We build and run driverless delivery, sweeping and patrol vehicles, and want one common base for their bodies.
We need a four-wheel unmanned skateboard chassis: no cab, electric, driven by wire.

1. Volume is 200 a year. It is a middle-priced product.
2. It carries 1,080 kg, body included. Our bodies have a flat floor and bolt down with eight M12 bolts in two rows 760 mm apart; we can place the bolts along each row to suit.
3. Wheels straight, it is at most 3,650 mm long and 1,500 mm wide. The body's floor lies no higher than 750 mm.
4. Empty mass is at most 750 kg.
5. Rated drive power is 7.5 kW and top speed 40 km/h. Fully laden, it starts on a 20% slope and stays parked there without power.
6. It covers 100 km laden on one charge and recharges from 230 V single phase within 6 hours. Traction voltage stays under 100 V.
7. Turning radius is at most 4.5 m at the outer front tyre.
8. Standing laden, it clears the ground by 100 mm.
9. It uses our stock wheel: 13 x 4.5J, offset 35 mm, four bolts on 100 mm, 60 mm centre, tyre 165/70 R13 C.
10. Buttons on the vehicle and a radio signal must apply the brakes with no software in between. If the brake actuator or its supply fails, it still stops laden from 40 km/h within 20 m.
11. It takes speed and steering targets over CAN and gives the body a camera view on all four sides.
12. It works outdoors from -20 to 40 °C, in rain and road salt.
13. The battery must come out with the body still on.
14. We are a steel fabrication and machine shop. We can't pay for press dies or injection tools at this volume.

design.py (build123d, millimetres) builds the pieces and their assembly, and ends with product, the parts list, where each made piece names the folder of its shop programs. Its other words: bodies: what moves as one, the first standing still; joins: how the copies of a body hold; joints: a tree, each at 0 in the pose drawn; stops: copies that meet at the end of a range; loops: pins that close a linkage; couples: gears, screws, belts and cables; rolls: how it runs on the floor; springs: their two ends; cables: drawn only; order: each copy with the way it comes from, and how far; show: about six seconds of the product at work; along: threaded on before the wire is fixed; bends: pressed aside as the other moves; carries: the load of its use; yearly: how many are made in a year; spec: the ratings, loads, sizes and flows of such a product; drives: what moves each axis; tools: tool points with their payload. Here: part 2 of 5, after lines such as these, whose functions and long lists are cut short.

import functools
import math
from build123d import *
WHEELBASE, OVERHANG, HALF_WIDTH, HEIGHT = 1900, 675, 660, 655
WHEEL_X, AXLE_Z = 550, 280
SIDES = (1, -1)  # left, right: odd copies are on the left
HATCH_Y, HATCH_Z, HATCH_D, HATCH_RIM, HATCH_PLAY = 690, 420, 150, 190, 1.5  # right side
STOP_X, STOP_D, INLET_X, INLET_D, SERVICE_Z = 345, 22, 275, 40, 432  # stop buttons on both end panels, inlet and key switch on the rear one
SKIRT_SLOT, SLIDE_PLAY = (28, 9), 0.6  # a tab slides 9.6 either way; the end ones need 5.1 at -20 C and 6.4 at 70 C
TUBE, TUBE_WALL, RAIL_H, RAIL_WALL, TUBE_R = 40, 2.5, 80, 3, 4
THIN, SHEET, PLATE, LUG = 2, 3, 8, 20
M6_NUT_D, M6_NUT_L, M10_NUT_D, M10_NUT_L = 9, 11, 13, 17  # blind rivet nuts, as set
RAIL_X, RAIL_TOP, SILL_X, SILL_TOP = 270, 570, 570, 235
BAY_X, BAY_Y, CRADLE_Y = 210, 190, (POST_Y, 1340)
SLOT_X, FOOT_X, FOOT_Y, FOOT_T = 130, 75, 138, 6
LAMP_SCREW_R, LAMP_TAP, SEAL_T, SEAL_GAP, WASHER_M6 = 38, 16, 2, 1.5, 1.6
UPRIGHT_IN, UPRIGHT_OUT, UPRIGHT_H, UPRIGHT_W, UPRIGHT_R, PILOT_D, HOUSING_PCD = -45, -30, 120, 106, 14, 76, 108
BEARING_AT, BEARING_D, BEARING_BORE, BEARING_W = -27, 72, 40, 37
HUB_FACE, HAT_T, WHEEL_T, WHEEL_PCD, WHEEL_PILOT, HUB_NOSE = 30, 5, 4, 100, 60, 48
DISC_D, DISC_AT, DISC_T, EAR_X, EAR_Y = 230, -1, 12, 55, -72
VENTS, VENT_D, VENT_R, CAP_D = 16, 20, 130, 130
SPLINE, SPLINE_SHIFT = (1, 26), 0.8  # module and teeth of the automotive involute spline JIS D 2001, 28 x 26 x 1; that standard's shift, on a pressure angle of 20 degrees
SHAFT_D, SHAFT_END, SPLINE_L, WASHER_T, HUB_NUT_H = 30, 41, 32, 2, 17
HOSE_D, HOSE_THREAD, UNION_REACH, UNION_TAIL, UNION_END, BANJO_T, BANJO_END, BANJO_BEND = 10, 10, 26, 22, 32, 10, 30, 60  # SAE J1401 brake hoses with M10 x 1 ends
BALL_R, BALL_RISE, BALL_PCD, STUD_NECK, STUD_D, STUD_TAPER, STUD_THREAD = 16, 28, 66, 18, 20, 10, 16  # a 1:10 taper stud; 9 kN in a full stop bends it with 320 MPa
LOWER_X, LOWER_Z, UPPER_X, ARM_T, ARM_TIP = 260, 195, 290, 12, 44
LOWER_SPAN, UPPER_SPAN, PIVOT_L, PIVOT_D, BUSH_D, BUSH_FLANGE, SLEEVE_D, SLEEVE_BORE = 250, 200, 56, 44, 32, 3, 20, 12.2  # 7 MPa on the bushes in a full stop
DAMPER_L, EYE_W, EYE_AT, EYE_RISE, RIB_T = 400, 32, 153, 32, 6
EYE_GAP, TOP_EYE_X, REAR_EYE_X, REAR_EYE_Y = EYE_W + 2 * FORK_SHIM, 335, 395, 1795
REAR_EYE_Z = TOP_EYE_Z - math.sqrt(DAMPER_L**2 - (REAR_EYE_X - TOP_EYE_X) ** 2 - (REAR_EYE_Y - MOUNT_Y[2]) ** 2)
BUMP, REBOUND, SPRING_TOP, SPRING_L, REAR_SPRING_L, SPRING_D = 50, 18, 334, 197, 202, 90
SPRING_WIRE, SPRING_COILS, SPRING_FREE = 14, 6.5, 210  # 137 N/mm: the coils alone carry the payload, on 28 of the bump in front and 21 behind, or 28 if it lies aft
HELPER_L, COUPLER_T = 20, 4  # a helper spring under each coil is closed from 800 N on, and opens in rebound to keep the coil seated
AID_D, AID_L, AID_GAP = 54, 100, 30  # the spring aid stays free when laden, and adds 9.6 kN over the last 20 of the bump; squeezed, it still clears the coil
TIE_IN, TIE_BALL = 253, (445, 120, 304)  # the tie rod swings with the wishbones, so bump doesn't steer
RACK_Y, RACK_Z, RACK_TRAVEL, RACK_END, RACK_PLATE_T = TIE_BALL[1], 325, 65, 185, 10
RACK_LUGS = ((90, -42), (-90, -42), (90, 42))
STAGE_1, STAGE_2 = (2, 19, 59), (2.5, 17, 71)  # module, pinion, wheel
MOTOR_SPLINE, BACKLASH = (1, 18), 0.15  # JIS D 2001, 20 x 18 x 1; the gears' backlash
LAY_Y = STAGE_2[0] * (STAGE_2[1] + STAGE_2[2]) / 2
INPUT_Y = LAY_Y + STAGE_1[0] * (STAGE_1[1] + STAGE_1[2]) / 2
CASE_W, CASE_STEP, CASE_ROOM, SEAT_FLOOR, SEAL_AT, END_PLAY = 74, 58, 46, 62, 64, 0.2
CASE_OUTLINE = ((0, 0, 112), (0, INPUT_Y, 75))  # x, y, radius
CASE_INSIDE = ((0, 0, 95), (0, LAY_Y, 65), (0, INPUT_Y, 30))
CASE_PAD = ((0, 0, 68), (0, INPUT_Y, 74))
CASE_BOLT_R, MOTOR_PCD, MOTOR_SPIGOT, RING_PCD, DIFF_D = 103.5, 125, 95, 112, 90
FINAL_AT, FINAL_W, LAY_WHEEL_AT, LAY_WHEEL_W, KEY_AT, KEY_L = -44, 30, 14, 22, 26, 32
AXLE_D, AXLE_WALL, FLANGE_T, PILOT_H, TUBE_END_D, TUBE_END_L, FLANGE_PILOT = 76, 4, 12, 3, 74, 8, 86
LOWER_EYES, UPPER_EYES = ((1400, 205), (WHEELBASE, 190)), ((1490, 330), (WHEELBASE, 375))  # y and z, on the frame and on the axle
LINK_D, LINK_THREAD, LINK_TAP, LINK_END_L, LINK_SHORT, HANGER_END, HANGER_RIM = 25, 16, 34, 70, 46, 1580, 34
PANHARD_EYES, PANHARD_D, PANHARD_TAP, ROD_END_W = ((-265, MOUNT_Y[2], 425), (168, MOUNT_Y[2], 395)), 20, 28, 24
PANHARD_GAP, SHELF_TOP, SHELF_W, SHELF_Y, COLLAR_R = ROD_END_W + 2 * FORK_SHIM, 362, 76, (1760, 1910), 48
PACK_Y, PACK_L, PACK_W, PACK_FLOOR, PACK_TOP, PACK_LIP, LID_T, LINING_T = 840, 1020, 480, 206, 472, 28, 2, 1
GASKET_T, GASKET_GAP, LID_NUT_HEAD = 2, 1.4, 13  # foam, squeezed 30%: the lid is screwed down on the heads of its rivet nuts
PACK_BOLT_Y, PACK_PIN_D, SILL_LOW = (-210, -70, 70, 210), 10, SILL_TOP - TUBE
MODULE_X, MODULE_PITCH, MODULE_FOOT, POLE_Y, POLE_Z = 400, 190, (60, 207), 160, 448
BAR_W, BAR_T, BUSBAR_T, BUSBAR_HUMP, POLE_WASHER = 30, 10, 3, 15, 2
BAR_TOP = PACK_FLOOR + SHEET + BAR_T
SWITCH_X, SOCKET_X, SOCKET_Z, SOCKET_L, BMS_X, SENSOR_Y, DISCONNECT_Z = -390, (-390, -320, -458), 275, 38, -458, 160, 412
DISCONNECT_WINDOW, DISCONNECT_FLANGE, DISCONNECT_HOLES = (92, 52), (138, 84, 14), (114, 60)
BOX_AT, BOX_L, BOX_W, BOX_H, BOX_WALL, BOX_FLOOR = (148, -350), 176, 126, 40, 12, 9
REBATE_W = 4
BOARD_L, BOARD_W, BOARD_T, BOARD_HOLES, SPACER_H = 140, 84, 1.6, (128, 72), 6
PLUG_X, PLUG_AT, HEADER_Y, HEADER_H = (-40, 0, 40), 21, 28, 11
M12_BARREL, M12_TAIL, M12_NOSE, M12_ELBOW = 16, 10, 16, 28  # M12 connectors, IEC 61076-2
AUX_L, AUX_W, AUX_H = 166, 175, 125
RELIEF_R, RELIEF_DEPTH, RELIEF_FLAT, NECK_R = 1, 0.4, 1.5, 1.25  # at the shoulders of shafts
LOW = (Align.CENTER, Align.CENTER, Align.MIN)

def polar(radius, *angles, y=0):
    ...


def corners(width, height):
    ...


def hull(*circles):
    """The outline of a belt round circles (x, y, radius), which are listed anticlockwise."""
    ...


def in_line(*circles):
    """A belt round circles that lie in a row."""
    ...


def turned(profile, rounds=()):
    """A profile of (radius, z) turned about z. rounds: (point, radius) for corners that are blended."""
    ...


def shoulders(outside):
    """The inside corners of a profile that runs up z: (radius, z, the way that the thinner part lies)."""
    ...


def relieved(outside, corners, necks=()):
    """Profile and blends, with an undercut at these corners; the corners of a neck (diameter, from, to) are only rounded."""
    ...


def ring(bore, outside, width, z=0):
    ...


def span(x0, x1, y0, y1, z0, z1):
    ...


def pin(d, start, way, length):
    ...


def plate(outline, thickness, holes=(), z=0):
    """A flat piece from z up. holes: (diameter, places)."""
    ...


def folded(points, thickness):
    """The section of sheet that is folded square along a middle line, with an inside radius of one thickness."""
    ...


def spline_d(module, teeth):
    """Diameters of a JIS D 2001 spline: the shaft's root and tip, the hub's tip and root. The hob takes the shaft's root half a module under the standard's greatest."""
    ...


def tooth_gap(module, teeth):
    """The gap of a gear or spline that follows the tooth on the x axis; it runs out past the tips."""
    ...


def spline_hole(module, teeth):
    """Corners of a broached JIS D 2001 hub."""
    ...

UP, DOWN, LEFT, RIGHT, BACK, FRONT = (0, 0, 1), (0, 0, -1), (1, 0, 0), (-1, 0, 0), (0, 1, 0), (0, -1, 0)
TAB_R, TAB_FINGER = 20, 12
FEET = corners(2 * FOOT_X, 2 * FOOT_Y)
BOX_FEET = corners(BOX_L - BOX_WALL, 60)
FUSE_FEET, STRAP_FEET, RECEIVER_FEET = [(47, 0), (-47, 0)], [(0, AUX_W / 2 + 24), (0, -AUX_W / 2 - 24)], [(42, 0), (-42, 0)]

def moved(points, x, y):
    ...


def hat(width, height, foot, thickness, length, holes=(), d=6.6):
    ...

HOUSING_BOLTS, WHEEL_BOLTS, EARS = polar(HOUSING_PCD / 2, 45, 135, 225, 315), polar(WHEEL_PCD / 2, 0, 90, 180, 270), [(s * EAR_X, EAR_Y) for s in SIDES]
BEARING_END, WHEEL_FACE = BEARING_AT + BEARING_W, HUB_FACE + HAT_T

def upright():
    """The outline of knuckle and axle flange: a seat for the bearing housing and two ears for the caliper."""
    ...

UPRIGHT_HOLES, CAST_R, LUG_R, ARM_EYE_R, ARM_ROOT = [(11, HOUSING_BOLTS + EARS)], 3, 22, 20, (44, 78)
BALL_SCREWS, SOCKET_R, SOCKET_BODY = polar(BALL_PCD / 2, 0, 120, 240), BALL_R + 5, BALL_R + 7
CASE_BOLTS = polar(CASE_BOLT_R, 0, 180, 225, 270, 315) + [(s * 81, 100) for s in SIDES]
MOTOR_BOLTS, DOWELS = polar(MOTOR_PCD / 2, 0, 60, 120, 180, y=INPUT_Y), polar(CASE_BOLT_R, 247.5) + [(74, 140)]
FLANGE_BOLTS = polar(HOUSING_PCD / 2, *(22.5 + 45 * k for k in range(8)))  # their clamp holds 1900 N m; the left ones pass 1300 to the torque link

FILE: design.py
RING_BOLTS, PLUG_ANGLES, PLUG_Z = polar(RING_PCD / 2, *range(0, 360, 45)), (202.5, 337.5, 292.5), 25  # breather, drain and level plug
SEATS = ((0, 75.01), (LAY_Y, 51.98), (INPUT_Y, 52.01))  # y, diameter: the ball bearings 6009 and 6205 slip into H7, the rings of NJ205 are pressed into N7
OUTPUT_SEAL, INPUT_SEAL, SEAL_W, SEAL_LEAD = (SHAFT_D, 47), (24, 40), 7, 0.8  # shaft, bore; each is driven flush with the floor of its pilot
DOWEL_D, DOWEL_DEPTH, DOWEL_SLOT_L, DOWEL_SLOT_DEPTH, CASE_TAP, PAD_TAP = 8, 12, 9, 10.5, 28, 24


def seal_bores(motor_side):
    return [(0, OUTPUT_SEAL[1])] + [(INPUT_Y, INPUT_SEAL[1])] * motor_side


def case_pockets(motor_side):
    """Round pockets, as (y, diameter, from, to). The seats of the cover are deeper by the shafts' end play."""
    floor = SEAT_FLOOR if motor_side else SEAT_FLOOR + END_PLAY
    inside = [(y, d, CASE_ROOM, floor) for y, d in SEATS] + [(y, d, floor, SEAL_AT) for y, d in ((0, 64), (LAY_Y, 42), (INPUT_Y, 42))] + [(y, d, SEAL_AT, CASE_W) for y, d in seal_bores(motor_side)]
    outside = [(0, FLANGE_PILOT, CASE_W - PILOT_H, CASE_W)] + [(INPUT_Y, MOTOR_SPIGOT, CASE_W - PILOT_H, CASE_W)] * motor_side
    return inside, outside


def dowel_slot():
    """The case takes its second dowel in a slot that points at the first."""
    (ax, ay), (bx, by) = DOWELS
    return Pos(bx, by) * SlotOverall(DOWEL_SLOT_L, DOWEL_D, rotation=math.degrees(math.atan2(by - ay, bx - ax)))


def case_half(motor_side):
    outline, room, pad, slot = in_line(*CASE_OUTLINE), in_line(*CASE_INSIDE), in_line(*CASE_PAD), dowel_slot()
    with BuildPart() as p:
        extrude(outline, CASE_STEP, dir=UP)
        extrude(pad, CASE_W, dir=UP)
        extrude(room, CASE_ROOM, dir=UP, mode=Mode.SUBTRACT)
        add([pin(d, (0, y, low), UP, high - low) for pockets in case_pockets(motor_side) for y, d, low, high in pockets], mode=Mode.SUBTRACT)
        for y, d in SEATS:
            with Locations((0, y, CASE_ROOM)):
                Cone(d / 2 + 0.5, d / 2, 0.5, align=LOW, mode=Mode.SUBTRACT)
        for y, d in seal_bores(motor_side):
            with Locations((0, y, CASE_W - PILOT_H - SEAL_LEAD)):
                Cone(d / 2, d / 2 + SEAL_LEAD, SEAL_LEAD, align=LOW, mode=Mode.SUBTRACT)
        add([pin(10, (x, y, CASE_W), DOWN, PAD_TAP) for x, y in FLANGE_BOLTS], mode=Mode.SUBTRACT)
        add([pin(DOWEL_D, (x if motor_side else -x, y, 0), UP, DOWEL_DEPTH) for x, y in DOWELS], mode=Mode.SUBTRACT)
        add([pin(9, (x, y, 0), UP, CASE_W) for x, y in MOTOR_BOLTS + CASE_BOLTS * (not motor_side)], mode=Mode.SUBTRACT)
        if motor_side:
            extrude(slot, DOWEL_SLOT_DEPTH, dir=UP, mode=Mode.SUBTRACT)
            add([pin(8, (x, y, 0), UP, CASE_TAP) for x, y in CASE_BOLTS], mode=Mode.SUBTRACT)
            add([pin(10, (*polar(90, a)[0], PLUG_Z), (*polar(1, a)[0], 0), 30) for a in PLUG_ANGLES], mode=Mode.SUBTRACT)
    return p.part


def make_gear_case():
    """The halves are closed on anaerobic flange sealant, and take gear oil through the breather's hole until it reaches the level plug."""
    return case_half(True)


def make_gear_cover():
    return case_half(False)


def stepped(*steps):
    """The outside of a shaft from (diameter, from, to), with a lead-in at each end; a cone bridges a gap between two steps."""
    points = [(d / 2, z) for d, low, high in steps for z in dict.fromkeys((low, high))]
    (r0, z0), (r1, z1) = points[0], points[-1]
    return [(r0 - 1, z0), (r0, z0 + 1), *points[1:-1], (r1, z1 - 1), (r1 - 1, z1)]


def tip_d(module, teeth):
    return module * (teeth + 2)


def solid_shaft(profile, centre_depth=0):
    """Closes an outside along the axis, with a 60 degree centre hole at each end if it is ground."""
    start, end, mouth = profile[0][1], profile[-1][1], centre_depth * math.tan(math.radians(30))
    return [(0, start + centre_depth), *[(mouth, start)] * (mouth > 0), *profile, *[(mouth, end)] * (mouth > 0), (0, end - centre_depth)]


def shaft_blank(outside, necks=(), centre_depth=0):
    points, rounds = relieved(outside, shoulders(outside), necks)
    return turned(solid_shaft(points, centre_depth), rounds)


def toothed(blank, *rows):
    """A turned blank with teeth cut in it. rows: (module, teeth, from, to)."""
    gaps = [plate(tooth_gap(module, teeth), high - low, z=low) for module, teeth, low, high in rows]
    with BuildPart() as p:
        add(blank)
        for gap, row in zip(gaps, rows):
            with PolarLocations(0, row[1]):
                add(gap, mode=Mode.SUBTRACT)
    return p.part


JOURNAL, JOURNAL_D, SHOULDER, CENTRE_DEPTH = SEAT_FLOOR - 15, 25.015, 31, 3  # m5 for bearings 6205 and NJ205
INPUT_TEETH = [(STAGE_1[0], STAGE_1[1], LAY_WHEEL_AT - 2, LAY_WHEEL_AT + LAY_WHEEL_W + 2), (*MOTOR_SPLINE, 88, 112)]
INPUT_NECK = (17, CASE_W, INPUT_TEETH[1][2] + NECK_R)  # the hob runs out in it
SEAL_TRACK = (INPUT_SEAL[0], SEAT_FLOOR + 1, CASE_W - 4)  # the bearing passes over it, and a cone leads the lip onto it
INPUT_SHAFT = stepped((JOURNAL_D, -SEAT_FLOOR, -JOURNAL), (SHOULDER, -JOURNAL, INPUT_TEETH[0][2]), (tip_d(*STAGE_1[:2]), *INPUT_TEETH[0][2:]), (SHOULDER, INPUT_TEETH[0][3], JOURNAL), (JOURNAL_D, JOURNAL, SEAT_FLOOR), SEAL_TRACK, (INPUT_SEAL[0] - 2, CASE_W, CASE_W), INPUT_NECK, (spline_d(*MOTOR_SPLINE)[1], INPUT_NECK[2], INPUT_TEETH[1][3]))
LAY_TEETH = [(STAGE_2[0], STAGE_2[1], FINAL_AT - 1, FINAL_AT + FINAL_W + 1)]
LAY_HUB, LAY_BORE, LAY_SEAT = (8, JOURNAL - 2), 30, 30.04  # the press fit alone holds twice the peak torque
LAYSHAFT = stepped((JOURNAL_D, -SEAT_FLOOR, -JOURNAL), (SHOULDER, -JOURNAL, FINAL_AT - 1), (tip_d(*STAGE_2[:2]), *LAY_TEETH[0][2:]), (36, LAY_TEETH[0][3], LAY_HUB[0]), (LAY_SEAT, *LAY_HUB), (JOURNAL_D, LAY_HUB[1], SEAT_FLOOR))
LAY_WHEEL_TEETH, FINAL_TEETH = [(STAGE_1[0], STAGE_1[2], LAY_WHEEL_AT, LAY_WHEEL_AT + LAY_WHEEL_W)], [(STAGE_2[0], STAGE_2[2], FINAL_AT, FINAL_AT + FINAL_W)]
LAY_WHEEL = [(24, LAY_HUB[0]), (24, LAY_WHEEL_AT), (tip_d(*STAGE_1[::2]) / 2, LAY_WHEEL_AT), (tip_d(*STAGE_1[::2]) / 2, LAY_WHEEL_AT + LAY_WHEEL_W), (24, LAY_WHEEL_AT + LAY_WHEEL_W), (24, LAY_HUB[1])]
FINAL_WHEEL = [(tip_d(*STAGE_2[::2]) / 2, FINAL_AT), (tip_d(*STAGE_2[::2]) / 2, FINAL_AT + FINAL_W)]
SIDE_GEAR_AT, SHAFT_FLOAT, NECK_L, SHAFT_LEAD = 11, 0.5, 12, 5  # the shaft floats that far either way
HALF_SHAFT_L, SPLINE_D = WHEEL_X + SHAFT_END - SIDE_GEAR_AT - SHAFT_FLOAT, spline_d(*SPLINE)[1]
HALF_SHAFT_TEETH = [(*SPLINE, 0, SPLINE_L + NECK_R), (*SPLINE, HALF_SHAFT_L - SPLINE_L - NECK_R, HALF_SHAFT_L)]
NECKS = [(25, SPLINE_L, SPLINE_L + NECK_L), (25, HALF_SHAFT_L - SPLINE_L - NECK_L, HALF_SHAFT_L - SPLINE_L)]
HALF_SHAFT = stepped(  # the spline passes under the seal's lip, and a cone leads the lip onto the shaft
    (SPLINE_D, 0, SPLINE_L), NECKS[0], (SPLINE_D, NECKS[0][2], NECKS[0][2]), (SHAFT_D, NECKS[0][2] + SHAFT_LEAD, NECKS[1][1] - SHAFT_LEAD),
    (SPLINE_D, NECKS[1][1], NECKS[1][1]), NECKS[1], (SPLINE_D, NECKS[1][2], HALF_SHAFT_L))
KEY_W, KEY_H, KEY_SEAT, KEYWAY = 8, 7, 11, 18.3  # DIN 6885 on a shaft of 30


def bore(d, low, high):
    """A bore with a lead-in at each end, to close the profile of a ring."""
    return [(d / 2 + 0.8, high), (d / 2, high - 0.8), (d / 2, low + 0.8), (d / 2 + 0.8, low)]


def make_input_shaft():
    return toothed(shaft_blank(INPUT_SHAFT, [INPUT_NECK], CENTRE_DEPTH), *INPUT_TEETH)


def make_layshaft():
    shaft = toothed(shaft_blank(LAYSHAFT, centre_depth=CENTRE_DEPTH), *LAY_TEETH)
    with BuildPart() as p:
        add(shaft)
        with BuildSketch(Plane.YZ.offset(KEY_SEAT)), Locations((0, KEY_AT)):
            SlotOverall(KEY_L, KEY_W, rotation=90)
        extrude(amount=KEY_H, mode=Mode.SUBTRACT)
    return p.part


def make_lay_wheel():
    wheel = toothed(turned(LAY_WHEEL + bore(LAY_BORE, *LAY_HUB)), *LAY_WHEEL_TEETH)
    with BuildPart() as p:
        add(wheel)
        add(span(0, KEYWAY, -KEY_W / 2, KEY_W / 2, *LAY_HUB), mode=Mode.SUBTRACT)
    return p.part


def make_final_wheel():
    wheel = toothed(turned(FINAL_WHEEL + bore(DIFF_D, FINAL_AT, FINAL_AT + FINAL_W)), *FINAL_TEETH)
    with BuildPart() as p:
        add(wheel)
        with Locations(*RING_BOLTS):
            Hole(5)
    return p.part


def make_half_shaft():
    return toothed(shaft_blank(HALF_SHAFT, NECKS), *HALF_SHAFT_TEETH)


# ---- Axle housing and its links
# The flanges are welded on against the tube's shoulders; their faces, pilots and holes are then machined in one clamping.
AXLE_TUBE_AT, TUBE_PLAY = CASE_W + FLANGE_T - TUBE_END_L, 0.3
AXLE_TUBE_L = WHEEL_X + UPRIGHT_IN + TUBE_END_L - AXLE_TUBE_AT
AXLE_TUBE = stepped((TUBE_END_D, 0, TUBE_END_L), (AXLE_D, TUBE_END_L, AXLE_TUBE_L - TUBE_END_L), (TUBE_END_D, AXLE_TUBE_L - TUBE_END_L, AXLE_TUBE_L))
FLANGE_PLATE, FLANGE_BORE, FLANGE_D, PILOT_DEPTH = 16, TUBE_END_D + TUBE_PLAY, 140, 7
FLANGE_SPIGOT, SPIGOT_H = FLANGE_PILOT - 0.15, PILOT_H - 0.5
ROD_END_L = 54
TRAILING_L, TORQUE_L = (round(math.dist(*eyes)) - 2 * LINK_SHORT for eyes in (LOWER_EYES, UPPER_EYES))
PANHARD_L = round(math.dist(*PANHARD_EYES)) - 2 * 34


def make_axle_tube():
    return turned(AXLE_TUBE + [(AXLE_D / 2 - AXLE_WALL, z) for z in (AXLE_TUBE_L, 0)])


def make_axle_flange():
    blank = plate(upright(), UPRIGHT_OUT - UPRIGHT_IN, [*UPRIGHT_HOLES, (FLANGE_BORE, [(0, 0)])], UPRIGHT_IN)
    with BuildPart() as p:
        add(blank)
        add(pin(PILOT_D, (0, 0, UPRIGHT_OUT), DOWN, PILOT_DEPTH), mode=Mode.SUBTRACT)
    return p.part


def make_case_flange():
    with BuildPart() as p:
        Cylinder(FLANGE_D / 2, FLANGE_T, align=LOW)
        add(pin(FLANGE_SPIGOT, (0, 0, 0), DOWN, SPIGOT_H))
        Hole(FLANGE_BORE / 2)
        with Locations(*FLANGE_BOLTS):
            Hole(5.5)
    return p.part


def axle_tab(radius, *eyes):
    """Threaded over the axle tube and welded all round. x runs aft, y up; eyes: (y, z) in the vehicle."""
    holes = moved(eyes, -WHEELBASE, -AXLE_Z)
    circles = [(*holes[0], radius), (0, 0, COLLAR_R), *[(*hole, radius) for hole in holes[1:]]]
    return plate(in_line(*circles), RIB_T, [(12.4, holes), (AXLE_D + 0.4, [(0, 0)])], -RIB_T / 2)


def make_damper_tab():
    return axle_tab(18, (REAR_EYE_Y, REAR_EYE_Z))


def make_link_tab():
    """On the right, for the trailing link."""
    return axle_tab(TAB_R, LOWER_EYES[1])


def make_torque_tab():
    """On the left, for the trailing link and the torque link."""
    return axle_tab(TAB_R, LOWER_EYES[1], UPPER_EYES[1])


def make_panhard_cheek():
    """Two on the left axle tube carry the shelf; a driver reaches the flange's bolts through their holes. x runs aft, y up."""
    top, (front, back), collar = SHELF_TOP - PLATE - AXLE_Z, (y - WHEELBASE for y in SHELF_Y), COLLAR_R - 1
    outline = hull((0, 0, collar), (back - 6, top, 0), (front + 6, top, 0), (front + 6, top - 20, 0))
    return plate(outline, RIB_T, [(AXLE_D + 0.4, [(0, 0)]), (13, FLANGE_BOLTS[2:5])], -RIB_T / 2)


def make_panhard_shelf():
    return plate(RectangleRounded(SHELF_W + 12, SHELF_Y[1] - SHELF_Y[0], 6), PLATE)


def tapped_rod(d, length, thread_d, depth):
    with BuildPart() as p:
        Cylinder(d / 2, length)
        add([pin(thread_d, (0, 0, s * length / 2), (0, 0, -s), depth) for s in SIDES], mode=Mode.SUBTRACT)
    return p.part


def make_panhard_rod():
    return tapped_rod(PANHARD_D, PANHARD_L, 12, PANHARD_TAP)


def make_trailing_link():
    """8 kN in a full stop, laden; it buckles at 120."""
    return tapped_rod(LINK_D, TRAILING_L, LINK_THREAD, LINK_TAP)


def make_torque_link():
    return tapped_rod(LINK_D, TORQUE_L, LINK_THREAD, LINK_TAP)


# ---- Battery case: x and z as in the vehicle, y from the middle of the pack
LID_X, LID_Y = PACK_L / 2 + PACK_LIP - 10, PACK_W / 2 + PACK_LIP - 12
LID_LONG, LID_SHORT = [(x, s * LID_Y) for s in SIDES for x in range(-480, 481, 160)], [(LID_X, y) for y in (-140, 0, 140)]
LID_SCREWS = LID_LONG + [(s * x, y) for s in SIDES for x, y in LID_SHORT]
MODULES = [MODULE_X - k * MODULE_PITCH for k in range(4)]
BAR_HOLES, SWITCH_HOLES = [x + s * MODULE_FOOT[0] for x in MODULES for s in SIDES], (-300, -470)
PACK_PORTS = [(x, SOCKET_Z) for x in SOCKET_X] + [(SWITCH_X, DISCONNECT_Z)]  # three sockets and the vent
CONTACTOR_FEET, BMS_FEET, SENSOR_FEET = [(-36, 25), (36, -25)], [(-30, 60), (-30, -60)], [(36, 0), (-36, 0)]


def make_battery_tub():
    half, floor, top = (PACK_W - SHEET) / 2, PACK_FLOOR + SHEET / 2, PACK_TOP - SHEET / 2
    section = folded([(-half - PACK_LIP, top), (-half, top), (-half, floor), (half, floor), (half, top), (half + PACK_LIP, top)], SHEET)
    with BuildPart() as p:
        with BuildSketch(Plane.YZ):
            add(section)
        extrude(amount=PACK_L / 2, both=True)
        add([pin(M6_NUT_D, (x, y, PACK_TOP), DOWN, SHEET) for x, y in LID_LONG], mode=Mode.SUBTRACT)
        add([pin(STOP_D + 0.4, (x, 0, z), BACK, PACK_W) for x, z in PACK_PORTS], mode=Mode.SUBTRACT)
    return p.part


def battery_end(*holes):
    """Closes the tub, with a tight seam that is dressed flat at the lip. A lift table raises the pack between the sills, until each foot meets its sill over a pin."""
    web, foot, top = (PACK_L + SHEET) / 2, SILL_LOW - SHEET / 2, PACK_TOP - SHEET / 2
    section = folded([(SILL_X + 18, foot), (web, foot), (web, top), (web + PACK_LIP, top)], SHEET)
    with BuildPart() as p:
        with BuildSketch(Plane.XZ):
            add(section)
        extrude(amount=(PACK_W - SHEET) / 2 + PACK_LIP, both=True)
        with BuildSketch(Plane.XY.offset(SILL_LOW)), Locations((SILL_X, 0)):
            SlotOverall(PACK_PIN_D + 4, PACK_PIN_D + 0.6)
            with Locations(*[(0, y) for y in PACK_BOLT_Y]):
                SlotOverall(15, 11.5)
        extrude(amount=-SHEET, mode=Mode.SUBTRACT)
        add([*(pin(M6_NUT_D, (x, y, PACK_TOP), DOWN, SHEET) for x, y in LID_SHORT), *holes], mode=Mode.SUBTRACT)
    return p.part


def make_battery_end():
    return battery_end()


def make_disconnect_end():
    """The right end, with the window and four screw holes of the service disconnect."""
    face = Plane(origin=(PACK_L / 2, PACK_Y - HATCH_Y, DISCONNECT_Z), x_dir=BACK, z_dir=LEFT)
    window = plate(RectangleRounded(*[size + 1 for size in DISCONNECT_WINDOW], 6), SHEET)
    return battery_end(*[face.location * cut for cut in (window, *(pin(6.6, (x, y, 0), UP, SHEET) for x, y in corners(*DISCONNECT_HOLES)))])


def lid_outline():
    return RectangleRounded(PACK_L + SHEET + 2 * PACK_LIP, PACK_W - SHEET + 2 * PACK_LIP, 6)


def make_battery_lid():
    return plate(lid_outline(), LID_T, [(7, LID_SCREWS)])


def make_battery_gasket():
    return plate(lid_outline() - RectangleRounded(PACK_L, PACK_W - 2 * SHEET, 6), GASKET_T, [(LID_NUT_HEAD + 0.5, LID_SCREWS)])


def make_lid_lining():
    """Insulates the lid from busbars and lugs."""
    return plate(RectangleRounded(PACK_L - 10, PACK_W - 16, 6), LINING_T)


def make_module_bar():
    return plate(Rectangle(PACK_L - 30, BAR_W), BAR_T, [(8, [(x, 0) for x in BAR_HOLES]), (6, [(x, 0) for x in SWITCH_HOLES])])


def make_switch_plate():
    middle = sum(SWITCH_HOLES) / 2
    return plate(Pos(middle, 0) * RectangleRounded(236, 2 * MODULE_FOOT[1] + 26, 8), SHEET, [(6.6, [(x, s * MODULE_FOOT[1]) for s in SIDES for x in SWITCH_HOLES]), (M6_NUT_D, moved(CONTACTOR_FEET, SWITCH_X, 0) + moved(BMS_FEET, BMS_X, 40) + moved(SENSOR_FEET, SOCKET_X[1], SENSOR_Y))])


def make_busbar():
    """90 mm2 of tinned copper, for 240 A; its hump gives as the modules move."""
    return hat(40, BUSBAR_HUMP, (MODULE_PITCH - 40 - BUSBAR_T) / 2 + 15, BUSBAR_T, 30, [(0, s * MODULE_PITCH / 2) for s in SIDES], 9)


def make_battery_stop():
    return plate(RectangleRounded(PLATE, 120, 2), PLATE)


def make_battery_strap():
    """Holds the 12 V battery down."""
    return hat(AUX_W + 4, AUX_H, 32, THIN, 40, STRAP_FEET)


# ---- Vehicle controller
BOX_LAND, BOARD_TAP = BOX_WALL - REBATE_W, 6
BOX_SCREWS = corners(BOX_L - 50, BOX_W - BOX_LAND) + [(s * (BOX_L - BOX_LAND) / 2, 0) for s in SIDES]
BOARD_SCREWS, BOX_R, BOX_TAP, BOARD_Z = corners(*BOARD_HOLES) + [(s * 21, s * BOARD_HOLES[1] / 2) for s in SIDES], 9, 12, BOX_FLOOR + SPACER_H
BOX_PORTS = [(x, s) for s in SIDES for x in PLUG_X]  # chassis CAN, host CAN, stop relay; supply, relays, receiver


def box_room(grow=0):
    return RectangleRounded(BOX_L - 2 * (BOX_WALL - grow), BOX_W - 2 * (BOX_WALL - grow), BOX_R + grow)


def make_controller_box():
    """The lid is screwed down on the rim; the gasket lies in a rebate inside the screws, and all screw holes are blind."""
    rooms = [(BOX_FLOOR, box_room()), (BOX_H - GASKET_GAP, box_room(REBATE_W))]
    with BuildPart() as p:
        Box(BOX_L, BOX_W, BOX_H, align=LOW)
        for z, room in rooms:
            with BuildSketch(Plane.XY.offset(z)):
                add(room)
            extrude(amount=BOX_H, mode=Mode.SUBTRACT)
        add([pin(4, (x, y, BOX_H), DOWN, BOX_TAP) for x, y in BOX_SCREWS] + [pin(4, (x, y, 0), UP, BOX_TAP) for x, y in BOX_FEET], mode=Mode.SUBTRACT)
        add([pin(3, (x, y, BOX_FLOOR), DOWN, BOARD_TAP) for x, y in BOARD_SCREWS], mode=Mode.SUBTRACT)
        add([pin(M12_BARREL, (x, 0, PLUG_AT), (0, s, 0), BOX_W) for x, s in BOX_PORTS], mode=Mode.SUBTRACT)
    return p.part


def make_controller_gasket():
    return plate(box_room(REBATE_W - 0.2) - box_room(-0.2), GASKET_T)


def make_controller_lid():
    return plate(RectangleRounded(BOX_L, BOX_W, 2), LID_T, [(4.5, BOX_SCREWS)])


def make_controller_board():
    return plate(Rectangle(BOARD_L, BOARD_W), BOARD_T, [(3.2, BOARD_SCREWS)])


# ---- Standard parts
def socket_screw(d, length):
    head = {3: 5.5, 4: 7, 5: 8.5, 6: 10, 8: 13, 10: 16}[d]
    with BuildPart() as p:
        Cylinder(head / 2, d, align=LOW)
        add(pin(d, (0, 0, 0), DOWN, length))
        with BuildSketch(Plane.XY.offset(d)):
            RegularPolygon(0.4 * d, 6, major_radius=False)
        extrude(amount=-0.55 * d, mode=Mode.SUBTRACT)
    return p.part


def button_screw(length):
    """M6."""
    return turned([(0, -length), (3, -length), (3, 0), (5.25, 0), (5.25, 0.6), (4.2, 2.2), (2.2, 3.3), (2.2, 1.2), (0, 1.2)])


def hexagon(flats, height, *more, hole=0):
    with BuildPart() as p:
        with BuildSketch():
            RegularPolygon(flats / 2, 6, major_radius=False)
        extrude(amount=height)
        for shape in more:
            add(shape)
        if hole:
            Hole(hole / 2)
    return p.part


def hex_bolt(d, length):
    return hexagon(*{8: (13, 5.3), 10: (16, 6.4), 12: (18, 7.5)}[d], pin(d, (0, 0, 0), DOWN, length))


LOCK_NUTS = {12: (18, 10.4, 14.9), 16: (24, 14.1, 19.1)}  # ISO 7040: flats, hexagon, height


def lock_nut(d):
    flats, height, collar = LOCK_NUTS[d]
    return hexagon(flats, height, pin(flats - 1.2, (0, 0, 0), UP, collar), hole=d)


def rivet_nut(d, outside, length, head=0):
    """Its thread takes the far 1.15 d. The bulge that setting raises behind the wall is left off"""
    plain, top = 1.15 * d - length, GASKET_GAP if head else 0
    return turned([(d / 2, -length), (outside / 2, -length), (outside / 2, 0), *[(head / 2, 0), (head / 2, top)] * (head > 0), (d / 2 + 0.2, top), (d / 2 + 0.2, plain), (d / 2, plain)])


def race(r, width, play):
    """The track of a row of balls at a radius, from low to high."""
    return [(r, 0.3 * width + play), (r - 1.5, 0.4 * width + play), (r - 1.5, 0.6 * width - play), (r, 0.7 * width - play)]


def inner_ring(bore_d, outside, width, balls=True):
    land = bore_d / 2 + 0.16 * (outside - bore_d)
    return turned([(bore_d / 2, 0), (land, 0), *race(land, width, 0) * balls, (land, width), (bore_d / 2, width)])


def outer_ring(bore_d, outside, width, balls=True, sunk=0.8):
    """With its balls or rollers and its seals, which stand back from the faces."""
    inside, land = bore_d / 2 + 0.16 * (outside - bore_d) + 0.1, outside / 2 - 0.16 * (outside - bore_d)
    return turned([(inside, sunk), (land, sunk), (land, 0), (outside / 2, 0), (outside / 2, width), (land, width), (land, width - sunk), (inside, width - sunk), *race(inside, width, 0.05)[::-1] * balls])


def circlip(bore_d, groove, thickness):
    """DIN 472."""
    with BuildPart() as p:
        with BuildSketch():
            Circle(groove / 2)
            Circle(bore_d * 0.42, mode=Mode.SUBTRACT)
            Rectangle(groove, bore_d / 6, align=(Align.MIN, Align.CENTER), mode=Mode.SUBTRACT)
        extrude(amount=thickness)
    return p.part


def make_hub_nut():
    """Its neck clamps the bearing; its hexagon stands clear of the housing."""
    return hexagon(55, 7, pin(52, (0, 0, 0), UP, HUB_NUT_H), hole=BEARING_BORE)


def make_slide_bush():
    height = SHEET + SLIDE_PLAY
    return turned([(3.1, 0), (4.35, 0), (4.35, height), (9, height), (9, height + WASHER_M6), (3.1, height + WASHER_M6)])


EARTH_COLLAR, EARTH_STUD_L = 4, 22


def make_earth_stud():
    return turned([(0, 0), (9, 0), (9, EARTH_COLLAR), (4, EARTH_COLLAR), (4, EARTH_STUD_L), (0, EARTH_STUD_L)])


def make_pack_pin():
    return turned([(0, 0), (PACK_PIN_D / 2, 0), (PACK_PIN_D / 2, 6), (2, 14), (0, 14)])


def lip_seal(shaft, outside):
    lip, rim = shaft / 2 - 0.3, outside / 2 + 0.2  # as sold, before it is pressed in
    return turned([(lip, 0), (shaft / 2 + 2, 0), (shaft / 2 + 3, 4), (outside / 2 - 1.5, 4), (outside / 2 - 1.5, 0), (rim, 0), (rim, SEAL_W), (shaft / 2 + 1, SEAL_W), (lip, 2)])


def make_key():
    return plate(SlotOverall(KEY_L, KEY_W), KEY_H)


def make_controller_socket():
    """Its hexagon lies on the wall, z = 0, and holds its O-ring."""
    return hexagon(19, 4, pin(M12_BARREL, (0, 0, 0), DOWN, M12_TAIL), pin(12, (0, 0, 0), UP, M12_NOSE))

def make_controller_plug():
    """Angled: its lead leaves along x."""
    with BuildPart() as p:
        add([pin(15, (0, 0, 6), UP, 13), pin(14, (0, 0, 6), UP, M12_ELBOW + 1), pin(11, (0, 0, M12_ELBOW), LEFT, M12_ELBOW)])
        add(pin(12, (0, 0, 0), UP, M12_NOSE), mode=Mode.SUBTRACT)
    return p.part


WHEEL_HOLE, WHEEL_BOLT_L, CONE = 14, 21, math.tan(math.radians(30))


def make_wheel_bolt():
    """M12 x 1.5 with a 60 degree cone; the wheel's face is z = 0."""
    r, low = WHEEL_HOLE / 2 + WHEEL_T * CONE, 1 - WHEEL_T
    return hexagon(17, 13, turned([(0, low - WHEEL_BOLT_L), (6, low - WHEEL_BOLT_L), (6, low), (r + low * CONE, low), (r + 2 * CONE, 2), (r + 2 * CONE, 3), (0, 3)]))


def make_wheel():
    """Steel, 13 x 4.5J, offset 35."""
    face, back = WHEEL_FACE + WHEEL_T, WHEEL_FACE
    rim = [(178, 71), (182, 71), (182, 62), (178, 57), (165, 57), (165, 34), (149, 26), (149, -10), (162, -22), (165, -34), (165, -57), (178, -57), (182, -62), (182, -69), (179, -69), (177, -60), (162, -60), (162, -34), (159, -23), (146, -11), (146, 10)]
    dish = [(141, 12), (141, 33), (110, 57), (104, 57), (80, back), (WHEEL_PILOT / 2 + 0.1, back), (WHEEL_PILOT / 2 + 0.1, face), (78, face), (102, 61), (112, 61), (145, 35), (146, 29), (162, 37), (162, 60), (176, 61)]
    body = turned(rim + dish, [((102, 61), 9), ((112, 61), 9), ((78, face), 10), ((162, 60), 6), ((162, 37), 6), ((182, 71), 1.8), ((178, 71), 1.8)])
    with BuildPart() as p:
        add(body)
        add([Solid.make_cone(WHEEL_HOLE / 2, WHEEL_HOLE / 2 + WHEEL_T * CONE, WHEEL_T, Plane.XY.shift_origin((x, y, 0)).offset(back)) for x, y in WHEEL_BOLTS], mode=Mode.SUBTRACT)
        add([pin(VENT_D, (*polar(VENT_R - 7, a)[0], 38), (*polar(0.6, a)[0], 0.8), 20) for a in (360 * (k + 0.5) / VENTS for k in range(VENTS))], mode=Mode.SUBTRACT)
    return p.part


def make_tyre():
    """165/70 R13."""
    outside, inside = [(165, 57), (178, 57), (182, 62), (190, 70), (224, 84), (AXLE_Z, 76)], [(AXLE_Z - 13, 66), (224, 76), (188, 58), (178, 46), (165, 46)]
    flip = lambda points: [(r, -z) for r, z in points][::-1]
    return turned(outside + flip(outside) + flip(inside) + inside, [((r, s * z), blend) for s in SIDES for r, z, blend in ((AXLE_Z, 76, 26), (224, 84, 80), (AXLE_Z - 13, 66, 16))])


def make_centre_cap():
    edge, top, low, grip = CAP_D / 2, 66, WHEEL_FACE + WHEEL_T + 1, WHEEL_PILOT / 2 - 0.7
    return turned([(0, top), (edge - 2, top), (edge, low), (edge - 2, low), (edge - 4, top - 4), (33, top - 4), (33, low), (grip, low), (grip, top - 4), (0, top - 4)], [((edge - 2, top), 4)])


def make_brake_disc():
    out = DISC_AT + DISC_T
    body = turned([(WHEEL_PILOT / 2 + 0.05, HUB_FACE), (66, HUB_FACE), (66, DISC_AT), (DISC_D / 2, DISC_AT), (DISC_D / 2, out), (72, out), (72, WHEEL_FACE), (WHEEL_PILOT / 2 + 0.05, WHEEL_FACE)])
    with BuildPart() as p:
        add(body)
        with Locations(*WHEEL_BOLTS):
            Hole(6.5)
    return p.part


PISTON_Y, PISTON_END, PORT_TAP, FRONT_PISTON, REAR_PISTON = -100, -58, 13, 46, 30  # 70 to 30, so that the front wheels lock first


def caliper(piston):
    inner, outer = DISC_AT - 0.3, DISC_AT + DISC_T + 0.3
    jaw = [(78, UPRIGHT_OUT), (134, UPRIGHT_OUT), (134, 23), (130, 27), (78, 27), (78, outer), (118, outer), (118, inner), (78, inner)]
    carrier = [(76, UPRIGHT_OUT), (104, UPRIGHT_OUT), (104, UPRIGHT_OUT + 16), (76, UPRIGHT_OUT + 16)]
    with BuildPart() as p:
        for profile, sweep in ((jaw, 56), (carrier, 92)):
            with BuildSketch(Plane.XZ.rotated((0, 0, 270 - sweep / 2))):
                Polygon(*profile, align=None)
            revolve(axis=Axis.Z, revolution_arc=sweep)
        add(pin(piston, (0, PISTON_Y, PISTON_END), UP, UPRIGHT_OUT - PISTON_END + 2))
        add([pin(10, (x, y, UPRIGHT_OUT), UP, 16) for x, y in EARS] + [pin(HOSE_THREAD, (0, PISTON_Y, PISTON_END), UP, PORT_TAP)], mode=Mode.SUBTRACT)
    return p.part


def make_hose_union():
    """The hose's end on the frame: its hexagon lies on the bracket, z = 0, and the pipe's nut goes into its tail."""
    return hexagon(17, 8, pin(HOSE_D + 3, (0, 0, 0), UP, UNION_END), pin(HOSE_THREAD, (0, 0, 0), DOWN, UNION_TAIL))


BANJO_FERRULE = Pos(16, 0, BANJO_T / 2) * Rot(0, 90 - BANJO_BEND, 0)


def make_banjo():
    """The hose's end on the caliper. Its eye is drawn with the two copper washers"""
    with BuildPart() as p:
        Cylinder(9, BANJO_T, align=LOW)
        add([pin(7, (0, 0, BANJO_T / 2), LEFT, 18), BANJO_FERRULE * pin(7, (0, 0, 0), UP, 9), BANJO_FERRULE * pin(HOSE_D + 3, (0, 0, 8), UP, BANJO_END - 8)])
        Hole(HOSE_THREAD / 2 + 0.1)
    return p.part


STUD_CONE, STUD_END, BALL_FLANGE = BALL_RISE + LUG - 2, BALL_RISE + LUG + 23, 6


def make_ball_stud():
    small, thread_r = (STUD_D - (LUG - 2) / STUD_TAPER) / 2, STUD_THREAD / 2
    shank = turned([(0, 0), (STUD_NECK / 2, 0), (STUD_NECK / 2, BALL_R - 1), (STUD_D / 2, BALL_RISE - 4), (STUD_D / 2, BALL_RISE), (small, STUD_CONE), (thread_r, STUD_CONE), (thread_r, STUD_END), (0, STUD_END)])
    with BuildPart() as p:
        Sphere(BALL_R)
        add(shank)
    return p.part


def ball_socket(*more, holes=()):
    """The stud leans by 25 degrees in it."""
    body = turned([(0, -SOCKET_BODY), (SOCKET_BODY - 6, -SOCKET_BODY), (SOCKET_BODY, 6 - SOCKET_BODY), (SOCKET_BODY, -4), (0, -4)])
    with BuildPart() as p:
        with BuildSketch(Plane.XZ):
            with BuildLine():
                lip = CenterArc((0, 0), SOCKET_R, -20, 50)
                Polyline(lip @ 1, (0, 0), (0, (lip @ 0).Y), lip @ 0)
            make_face()
        revolve(axis=Axis.Z)
        add([body, *more])
        Sphere(BALL_R + 0.05, mode=Mode.SUBTRACT)
        add(holes, mode=Mode.SUBTRACT)
    return p.part


def make_ball_joint():
    flange = plate(hull(*[(x, y, 10) for x, y in BALL_SCREWS]), BALL_FLANGE, [(8.6, BALL_SCREWS)], -ARM_T / 2 - BALL_FLANGE)
    return ball_socket(flange)


def make_tie_rod_end():
    return ball_socket(pin(16, (15, 0, -12), LEFT, 26), pin(20, (25, 0, 0), LEFT, 50), holes=[pin(12, (75, 0, 0), RIGHT, 36)])


def make_ball_boot():
    """Sits on the stud and slides on the socket's dome."""
    with BuildPart() as p:
        Sphere(SOCKET_R + 1.5)
        add(pin(STUD_D + 5, (0, 0, 0), UP, BALL_RISE))
        Sphere(SOCKET_R + 0.05, mode=Mode.SUBTRACT)
        split(bisect_by=Plane.XY.offset(7))
        Hole(STUD_D / 2)
    return p.part


TIE_L, TIE_DROOP = math.hypot(TIE_BALL[0] - TIE_IN, RACK_Z - TIE_BALL[2]), math.degrees(math.atan2(RACK_Z - TIE_BALL[2], TIE_BALL[0] - TIE_IN))
INNER_BALL_R, TIE_ROD_R = 13, 7.5


def make_tie_rod():
    rod = turned([(0, 0), (6.5, 0), (6.5, 25), (TIE_ROD_R, 30), (TIE_ROD_R, TIE_L - 100), (6, TIE_L - 98), (6, TIE_L - 48), (0, TIE_L - 48)])
    with BuildPart() as p:
        Sphere(INNER_BALL_R)
        add(rod)
    return p.part


def make_tie_rod_socket():
    back = RACK_END - TIE_IN
    body = turned([(0, back - 18), (7, back - 18), (7, back), (19, back), (19, 2), (17, 4), (0, 4)])
    with BuildPart() as p:
        add(body)
        Sphere(INNER_BALL_R + 0.05, mode=Mode.SUBTRACT)
    return p.part


RACK_CASE = RACK_END - RACK_TRAVEL
RACK_PORTS = [(-100 - 25 * k, -80, 115) for k in range(3)]


def make_rack_housing():
    """Tube, pinion tower with its angle sensor, worm stage, motor and control unit."""
    reach = BAY_Y - TUBE / 2 - RACK_Y
    with BuildPart() as p:
        add(pin(46, (-RACK_CASE, 0, 0), LEFT, 2 * RACK_CASE))
        add([pin(56, (0, -22, -42), UP, 112), pin(112, (0, -22, 26), UP, 36), pin(68, (0, -22, 70), UP, 26), pin(24, (0, -22, 96), UP, 14), pin(44, (0, 0, 0), BACK, 40)])
        add([pin(40, (-60, -80, 44), LEFT, 115), pin(92, (-72, -80, 44), LEFT, 14), pin(80, (-172, -80, 44), LEFT, 102), span(-168, -76, -118, -42, 78, 104)])
        add([pin(18, (x, y, z), DOWN, 12) for x, y, z in RACK_PORTS])
        for x, z in RACK_LUGS:
            add([pin(26, (x, reach, z), FRONT, 30), span(x - 9, x + 9, 8, reach - 4, min(0, z * 0.75), max(0, z * 0.75))])
        add(pin(26.1, (-RACK_CASE, 0, 0), LEFT, 2 * RACK_CASE), mode=Mode.SUBTRACT)
        add([pin(10.6, (x, reach, z), FRONT, 30) for x, z in RACK_LUGS], mode=Mode.SUBTRACT)
    return p.part


def make_rack_bar():
    with BuildPart() as p:
        Cylinder(13, 2 * RACK_END, rotation=(0, 90, 0))
        add([pin(14, (s * RACK_END, 0, 0), (-s, 0, 0), 24) for s in SIDES], mode=Mode.SUBTRACT)
    return p.part


def make_bellows():
    """Its folds are 280 long when flat, for 233 at full lock. The small cuff grips the tie rod beyond the inner ball; x points down."""
    start, rod = RACK_CASE - 12, Plane(Pos(0, 0, TIE_IN) * Rot(0, TIE_DROOP, 0))
    inside = [(22.5, start), (22.5, start + 12), *[(37 if k % 2 else 25, start + 14 + k * 7) for k in range(21)]]
    folds = turned(inside + [(r + 1.5, z) for r, z in inside][::-1])
    sections = [(Plane.XY.offset(inside[-1][1]), inside[-1][0]), (rod.offset(33), TIE_ROD_R), (rod.offset(43), TIE_ROD_R)]
    with BuildPart() as p:
        for wall, mode in ((1.5, Mode.ADD), (0, Mode.SUBTRACT)):
            for plane, r in sections:
                with BuildSketch(plane):
                    Circle(r + wall)
            loft(ruled=True, mode=mode)
        add(folds)
    return p.part


def make_pivot_bush():
    inside, outside, deep = SLEEVE_D / 2 + 0.05, BUSH_D / 2 + 0.25, PIVOT_L / 2 - 1
    return turned([(inside, -deep), (outside, -deep), (outside, 0), (PIVOT_D / 2, 0), (PIVOT_D / 2, BUSH_FLANGE - 0.1), (inside, BUSH_FLANGE - 0.1)])


PISTON_AT, PISTON_H, DAMPER_D, DAMPER_NECK, DAMPER_THREAD_TOP, SPIGOT_R = 150, 16, 48, 68, 128, SPRING_D / 2 - SPRING_WIRE - 0.4
DAMPER_TOP = SPRING_TOP - AID_L - AID_GAP


def eye(z, outside, width, ball, *more):
    """A spherical eye whose bolt lies along y."""
    with BuildPart() as p:
        add([pin(outside, (0, -width / 2, z), BACK, width), *more])
        with Locations((0, 0, z)):
            Sphere(ball / 2 + 0.05, rotation=(90, 0, 0), mode=Mode.SUBTRACT)
    return p.part


def eye_ball(ball, width):
    with BuildPart() as p:
        Sphere(ball / 2)
        Cylinder(8.5 if ball > 25 else 7.6, width)
        if width > EYE_W:
            add([pin(24, (0, 0, s * width / 2), (0, 0, -s), (width - EYE_W) / 2) for s in SIDES])
        Cylinder(20, width, mode=Mode.INTERSECT)
        Hole(6.05)
    return p.part


def make_damper_body():
    low, high = PISTON_AT - BUMP, PISTON_AT + PISTON_H + REBOUND
    return eye(0, 42, 16, 30, turned([(0, 17), (8, 17), (8, DAMPER_NECK - 12), (DAMPER_D / 2, DAMPER_NECK), (DAMPER_D / 2, DAMPER_TOP), (8.05, DAMPER_TOP), (8.05, high), (20, high), (20, low), (0, low)]))


def make_damper_rod():
    seat, rim, cup = SPRING_TOP, SPRING_D / 2 + 2, AID_D / 2 + 0.3
    return eye(DAMPER_L, 42, 16, 30, turned([(0, PISTON_AT), (19.95, PISTON_AT), (19.95, PISTON_AT + PISTON_H), (8, PISTON_AT + PISTON_H), (8, seat), (cup, seat), (cup, seat - 6), (SPIGOT_R, seat - 6), (SPIGOT_R, seat), (rim, seat), (rim, seat + 5), (14, seat + 14), (8, seat + 30), (8, DAMPER_L - 17), (0, DAMPER_L - 17)]))


def make_spring_aid():
    """Hangs from the upper seat; the top of the damper's body meets its nose."""
    waves = [(AID_D / 2 - 2 * (k % 2), -20 - 12 * k) for k in range(6)]
    return turned([(7.8, 0), (AID_D / 2, 0), *waves, (AID_D / 2 - 3, 10 - AID_L), (DAMPER_D / 2 - 3, -AID_L), (7.8, -AID_L)])


def make_helper_spring():
    return ring(SPRING_D - 2 * SPRING_WIRE, SPRING_D - 6, HELPER_L)


def make_spring_coupler():
    """Slides on the damper's body between helper and coil; the coil stands on z = 0."""
    rim, hole = SPRING_D / 2 - 2, DAMPER_D / 2 + 0.25
    return turned([(hole, -COUPLER_T - 6), (SPIGOT_R, -COUPLER_T - 6), (SPIGOT_R, -COUPLER_T), (rim, -COUPLER_T), (rim, 0), (SPIGOT_R, 0), (SPIGOT_R, 6), (hole, 6)])


def make_spring_seat():
    rim = SPRING_D / 2 + 2
    return turned([(DAMPER_D / 2, -8), (rim - 9, -8), (rim, -4), (rim, 0), (SPIGOT_R, 0), (SPIGOT_R, 6), (DAMPER_D / 2, 6)])


def make_rod_end():
    return eye(0, 34, 12, 22.2, pin(12, (0, 0, 14), UP, ROD_END_L - 14))


def make_link_end():
    return eye(0, 42, 16, 30, pin(LINK_THREAD, (0, 0, 17), UP, LINK_END_L - 17))


def make_differential_case():
    """With its cross pin and two planets."""
    flange = FINAL_AT + FINAL_W
    half = [(18.05, SEAT_FLOOR), (22.51, SEAT_FLOOR), (22.51, CASE_ROOM), (27, CASE_ROOM), (27, 44), (DIFF_D / 2 - 0.01, 44)]
    flip = lambda points: [(r, -z) for r, z in points][::-1]
    body = turned(half + [(DIFF_D / 2 - 0.01, flange + 10), (66, flange + 10), (66, flange), (DIFF_D / 2 - 0.01, flange)] + flip(half) + [(18.05, -36), (38, -36), (38, 36), (18.05, 36)])
    with BuildPart() as p:
        add([body, pin(16, (-40, 0, 0), LEFT, 80)])
        add([Solid.make_cone(9, 21, 10, Plane(origin=(s * 25, 0, 0), z_dir=(s, 0, 0))) for s in SIDES])
        add([pin(34, (0, s * 30, 16), (0, s, 0), 20) for s in SIDES] + [pin(10.5, (x, y, flange), UP, 10) for x, y in RING_BOLTS], mode=Mode.SUBTRACT)
    return p.part


def splined(body, teeth, z, length):
    with BuildPart() as p:
        add(body)
        with BuildSketch(Plane.XY.offset(z)):
            Polygon(*spline_hole(*teeth), align=None)
        extrude(amount=length, mode=Mode.SUBTRACT)
    return p.part


def make_side_gear():
    floor, end, tube = SIDE_GEAR_AT - SHAFT_FLOAT, SIDE_GEAR_AT + SPLINE_L, SHAFT_D / 2 + 0.5
    return splined(turned([(0, 8.5), (22, 8.5), (24, 10), (36, 26), (36, 35.9), (18, 35.9), (18, 58), (tube, 58), (tube, end), (0, end)]), SPLINE, floor, end - floor)


MOTOR_HOLES = moved(MOTOR_BOLTS, 0, -INPUT_Y)
MOTOR_L, BRAKE_D, BRAKE_L = 240, 190, 75
PHASE_PORTS, RESOLVER_PORT, BRAKE_PORT = [(0, 145, 110 + 32 * k) for k in range(3)], (0, 106, 216), (0, 113, MOTOR_L + 20)


def make_motor_stator():
    """Finned case with its end shields, bearings, windings, resolver and terminal box; its face is z = 0."""
    body = turned([(17.55, -PILOT_H + 0.5), (MOTOR_SPIGOT / 2 - 0.03, -PILOT_H + 0.5), (MOTOR_SPIGOT / 2 - 0.03, 0), (75, 0), (75, 10), (88, 16), (88, 28), (80, 28), (80, 205), (88, 205), (88, 228), (76, MOTOR_L), (12.55, MOTOR_L), (12.55, 205), (48, 205), (48, 24), (17.55, 24)])
    with BuildPart() as p:
        add(body)
        with BuildSketch(Plane.XY.offset(28)), PolarLocations(84, 24, 7.5):
            Rectangle(12, 4)
        extrude(amount=177)
        add([span(-42, 42, 66, 125, 88, 196), *[pin(24, port, FRONT, 22) for port in PHASE_PORTS], pin(14, RESOLVER_PORT, FRONT, 22)])
        add([pin(8, (x, y, 0), UP, 18) for x, y in MOTOR_HOLES], mode=Mode.SUBTRACT)
    return p.part


def make_motor_brake():
    """Springs close it on the rotor's tail whenever its coil is dead. Its lever frees a dead vehicle for towing."""
    rim, end = BRAKE_D / 2, MOTOR_L + BRAKE_L
    body = turned([(12.55, MOTOR_L), (rim, MOTOR_L), (rim, end - 8), (rim - 8, end), (0, end), (0, end - 20), (12.55, end - 20)])
    with BuildPart() as p:
        add([body, pin(14, BRAKE_PORT, FRONT, 22), pin(10, (45, 60, end - 25), (0.6, 0.8, 0), 70), pin(20, (81, 108, end - 25), (0.6, 0.8, 0), 25)])
    return p.part


def make_motor_rotor():
    start, end = (z - CASE_W for z in INPUT_TEETH[1][2:])
    return splined(turned([(11, 2), (17.5, 2), (17.5, 24.1), (30, 24.1), (30, 40), (47.3, 40), (47.3, 190), (30, 190), (30, 204.9), (12.5, 204.9), (12.5, MOTOR_L + 50), (0, MOTOR_L + 50), (0, start), (11, start)]), MOTOR_SPLINE, start, end - start + 2)


# ---- Bought electrics but for lamps, cameras and reflectors. A port is (mouth, way, the cable's diameter).
UNIT_X, UNIT_Y, PORT_Z, LINK_Z, BOSS, FAN_Z, LUG_T = 90, 120, 100, 50, 20, 126, 1.5
FAN, FAN_T, FAN_PITCH, FAN_TAP = 120, 20, 105, 12  # standard 120 mm fan
FAN_SCREWS = [(x * FAN_PITCH / 2, y * FAN_PITCH / 2) for x in SIDES for y in SIDES]


def ports(half_x, half_y, **table):
    """Plugs on the walls of a box, from (way, across, z, cable)."""
    mouth = lambda way, across, z: (way[0] * (half_x + BOSS), across, z) if way[0] else (across, way[1] * (half_y + BOSS), z)
    return {name: (mouth(way, across, z), way, d) for name, (way, across, z, d) in table.items()}


CONVERTER = ports(UNIT_X, UNIT_Y, supply=(BACK, 10, PORT_Z, 8), out=(FRONT, -20, PORT_Z, 16), can_in=(BACK, -52, LINK_Z, 6), can_out=(BACK, -52, PORT_Z, 6))
DISTRIBUTOR = ports(UNIT_X, UNIT_Y, converter=(FRONT, 10, PORT_Z, 8), plus=(LEFT, 105, PORT_Z, 14), minus=(LEFT, 70, PORT_Z, 14), pack=(LEFT, 30, PORT_Z, 8), out_plus=(BACK, 40, PORT_Z, 14), out_minus=(BACK, 5, PORT_Z, 14), can_out=(BACK, -25, PORT_Z, 6), stop=(FRONT, -50, PORT_Z, 6), release=(BACK, -50, PORT_Z, 6), charger=(BACK, -50, LINK_Z, 14), can_in=(FRONT, -50, LINK_Z, 6))
CHARGER = ports(UNIT_X, UNIT_Y, out=(BACK, 50, LINK_Z, 14), can_out=(FRONT, 50, LINK_Z, 6), can_in=(FRONT, 40, PORT_Z, 6), aux=(FRONT, 15, PORT_Z, 6), mains=(RIGHT, 60, PORT_Z + 4, 10))
INVERTER = ports(UNIT_X, UNIT_Y, plus=(FRONT, 40, PORT_Z, 14), minus=(FRONT, 5, PORT_Z, 14), can=(FRONT, -25, PORT_Z, 6), release=(FRONT, -50, PORT_Z, 6), u=(BACK, -25, PORT_Z, 14), v=(BACK, 2, PORT_Z, 14), w=(BACK, 29, PORT_Z, 14), resolver=(BACK, 54, PORT_Z, 6), brake=(BACK, 54, 83, 6))
BODY_BOX = ports(UNIT_X, UNIT_Y, power=(FRONT, 50, PORT_Z, 8), can=(FRONT, 25, PORT_Z, 6), front=(FRONT, 0, PORT_Z, 4), left=(FRONT, -25, PORT_Z, 4), right=(FRONT, -50, PORT_Z, 4), rear=(BACK, 0, PORT_Z, 4))
BOOSTER = {**ports(60, UNIT_Y, can_out=(BACK, 30, LINK_Z, 6), stop=(LEFT, 60, 84, 6), rear=(FRONT, -24, 62, 5), front=(FRONT, -46, 62, 5)), **ports(60, 10, power=(FRONT, 48, 112, 10), can_in=(FRONT, 26, 112, 6))}
FUSE_BOX = ports(36, 90, converter=(BACK, 23, 90, 16), steering=(BACK, -23, 90, 10), booster=(BACK, 0, 90, 10), tail=(BACK, 20, 112, 5), body=(BACK, -8, 112, 8), horn=(BACK, -22, 57, 5), plus=(FRONT, -22, 70, 9), minus=(FRONT, 0, 45, 9), left=(FRONT, 20, 110, 5), right=(FRONT, -20, 110, 5), controller=(LEFT, -56, PORT_Z, 6), relays=(LEFT, -78, 112, 6), stop=(LEFT, 30, PORT_Z, 8), key=(LEFT, 52, PORT_Z, 6), charge=(LEFT, 74, PORT_Z, 6))
AUX_BATTERY = ports(AUX_L / 2, AUX_W / 2, plus=(FRONT, 52, 70, 9), minus=(FRONT, -52, 45, 9), backup=(BACK, -34, 114, 8))
RECEIVER = {name: ((x, y, 36 + BOSS), UP, 6) for name, x, y in (("out", 0, 13), ("stop", 14, 0))}
STOP_RELAY = ports(60, 35, enable=(BACK, -48, 18, 6), radio=(BACK, -28, 18, 6), supply=(BACK, 12, 18, 8), drives=(BACK, -4, 52, 6), back=(BACK, 18, 52, 6), out=(BACK, 40, 52, 6), booster=(LEFT, 22, 52, 6), backup=(LEFT, -20, 18, 6))
BACKUP_UNIT = ports(60, 30, front_in=(BACK, -36, 30, 5), rear_in=(BACK, -14, 30, 5), can_out=(BACK, 12, 30, 6), can_in=(BACK, 12, 66, 6), power=(BACK, -46, 66, 8), stop=(LEFT, -20, 70, 6), rear=(LEFT, -20, 30, 5), left=(FRONT, 30, 66, 5), right=(FRONT, -30, 66, 5))
BRAKE_VALVE = ports(35, 15, inlet=(LEFT, 0, 26, 5), left=(FRONT, -18, 26, 5), right=(FRONT, 18, 26, 5))
SENSOR = {"out": ((0, 0, 80 + BOSS), UP, 4)}
BMS = ports(20, 80, **{f"tap{k}": (BACK, 0, 165 - 18 * k, 5) for k in range(4)}, link=(BACK, 0, SOCKET_Z - BAR_TOP - SHEET, 6), coil=(LEFT, 50, 25, 4), sensor=(LEFT, 70, 120, 4), interlock=(FRONT, 0, 160, 4))


def cased(shapes, plugs, feet=()):
    with BuildPart() as p:
        add(shapes)
        add([pin(d + 9, mouth, -Vector(way), BOSS + 3) for mouth, way, d in plugs.values()])
        add([pin(6.6, (x, y, 0), UP, FOOT_T) for x, y in feet], mode=Mode.SUBTRACT)
    return p.part


def block(length, width, height, radius, z=0):
    return plate(RectangleRounded(length, width, radius), height, z=z)


def power_unit(height, plugs, *more, fins=0):
    ribs = [span(x - 2, x + 2, 12 - UNIT_Y, UNIT_Y - 12, height - 1, height + fins) for x in range(-72, 73, 16) if fins]
    return cased([block(2 * UNIT_X, 2 * FOOT_Y + 24, FOOT_T, 10), block(2 * UNIT_X, 2 * UNIT_Y, height, 4), *ribs, *more], plugs, FEET)


def make_converter():
    return power_unit(112, CONVERTER, fins=12)


def make_distribution_box():
    return power_unit(118, DISTRIBUTOR, block(2 * UNIT_X - 12, 2 * UNIT_Y - 12, 7, 8, 118))


def cooled_unit(plugs):
    bosses = [pin(10, (x, y, FAN_Z), DOWN, FAN_TAP + 1) for x, y in FAN_SCREWS]
    case = power_unit(FAN_Z - FAN_TAP, plugs, *bosses, fins=FAN_TAP)
    with BuildPart() as p:
        add(case)
        add([pin(4, (x, y, FAN_Z), DOWN, FAN_TAP) for x, y in FAN_SCREWS], mode=Mode.SUBTRACT)
    return p.part


def make_charger():
    return cooled_unit(CHARGER)


def make_fan():
    """It blows down into the fins; the rings guard its blades."""
    frame = plate(RectangleRounded(FAN, FAN, 6), FAN_T, [(FAN - 6, [(0, 0)]), (4.4, FAN_SCREWS)])
    guard = [ring(d - 4, d, 2, FAN_T - 2) for d in range(56, FAN - 6, 14)]
    with BuildPart() as p:
        add([frame, pin(42, (0, 0, 1), UP, FAN_T - 1), *guard])
        with Locations((0, 0, FAN_T - 1.5)), PolarLocations(38.5, 8):
            Box(40, 4, 3)
    return p.part


def make_inverter():
    return cooled_unit(INVERTER)
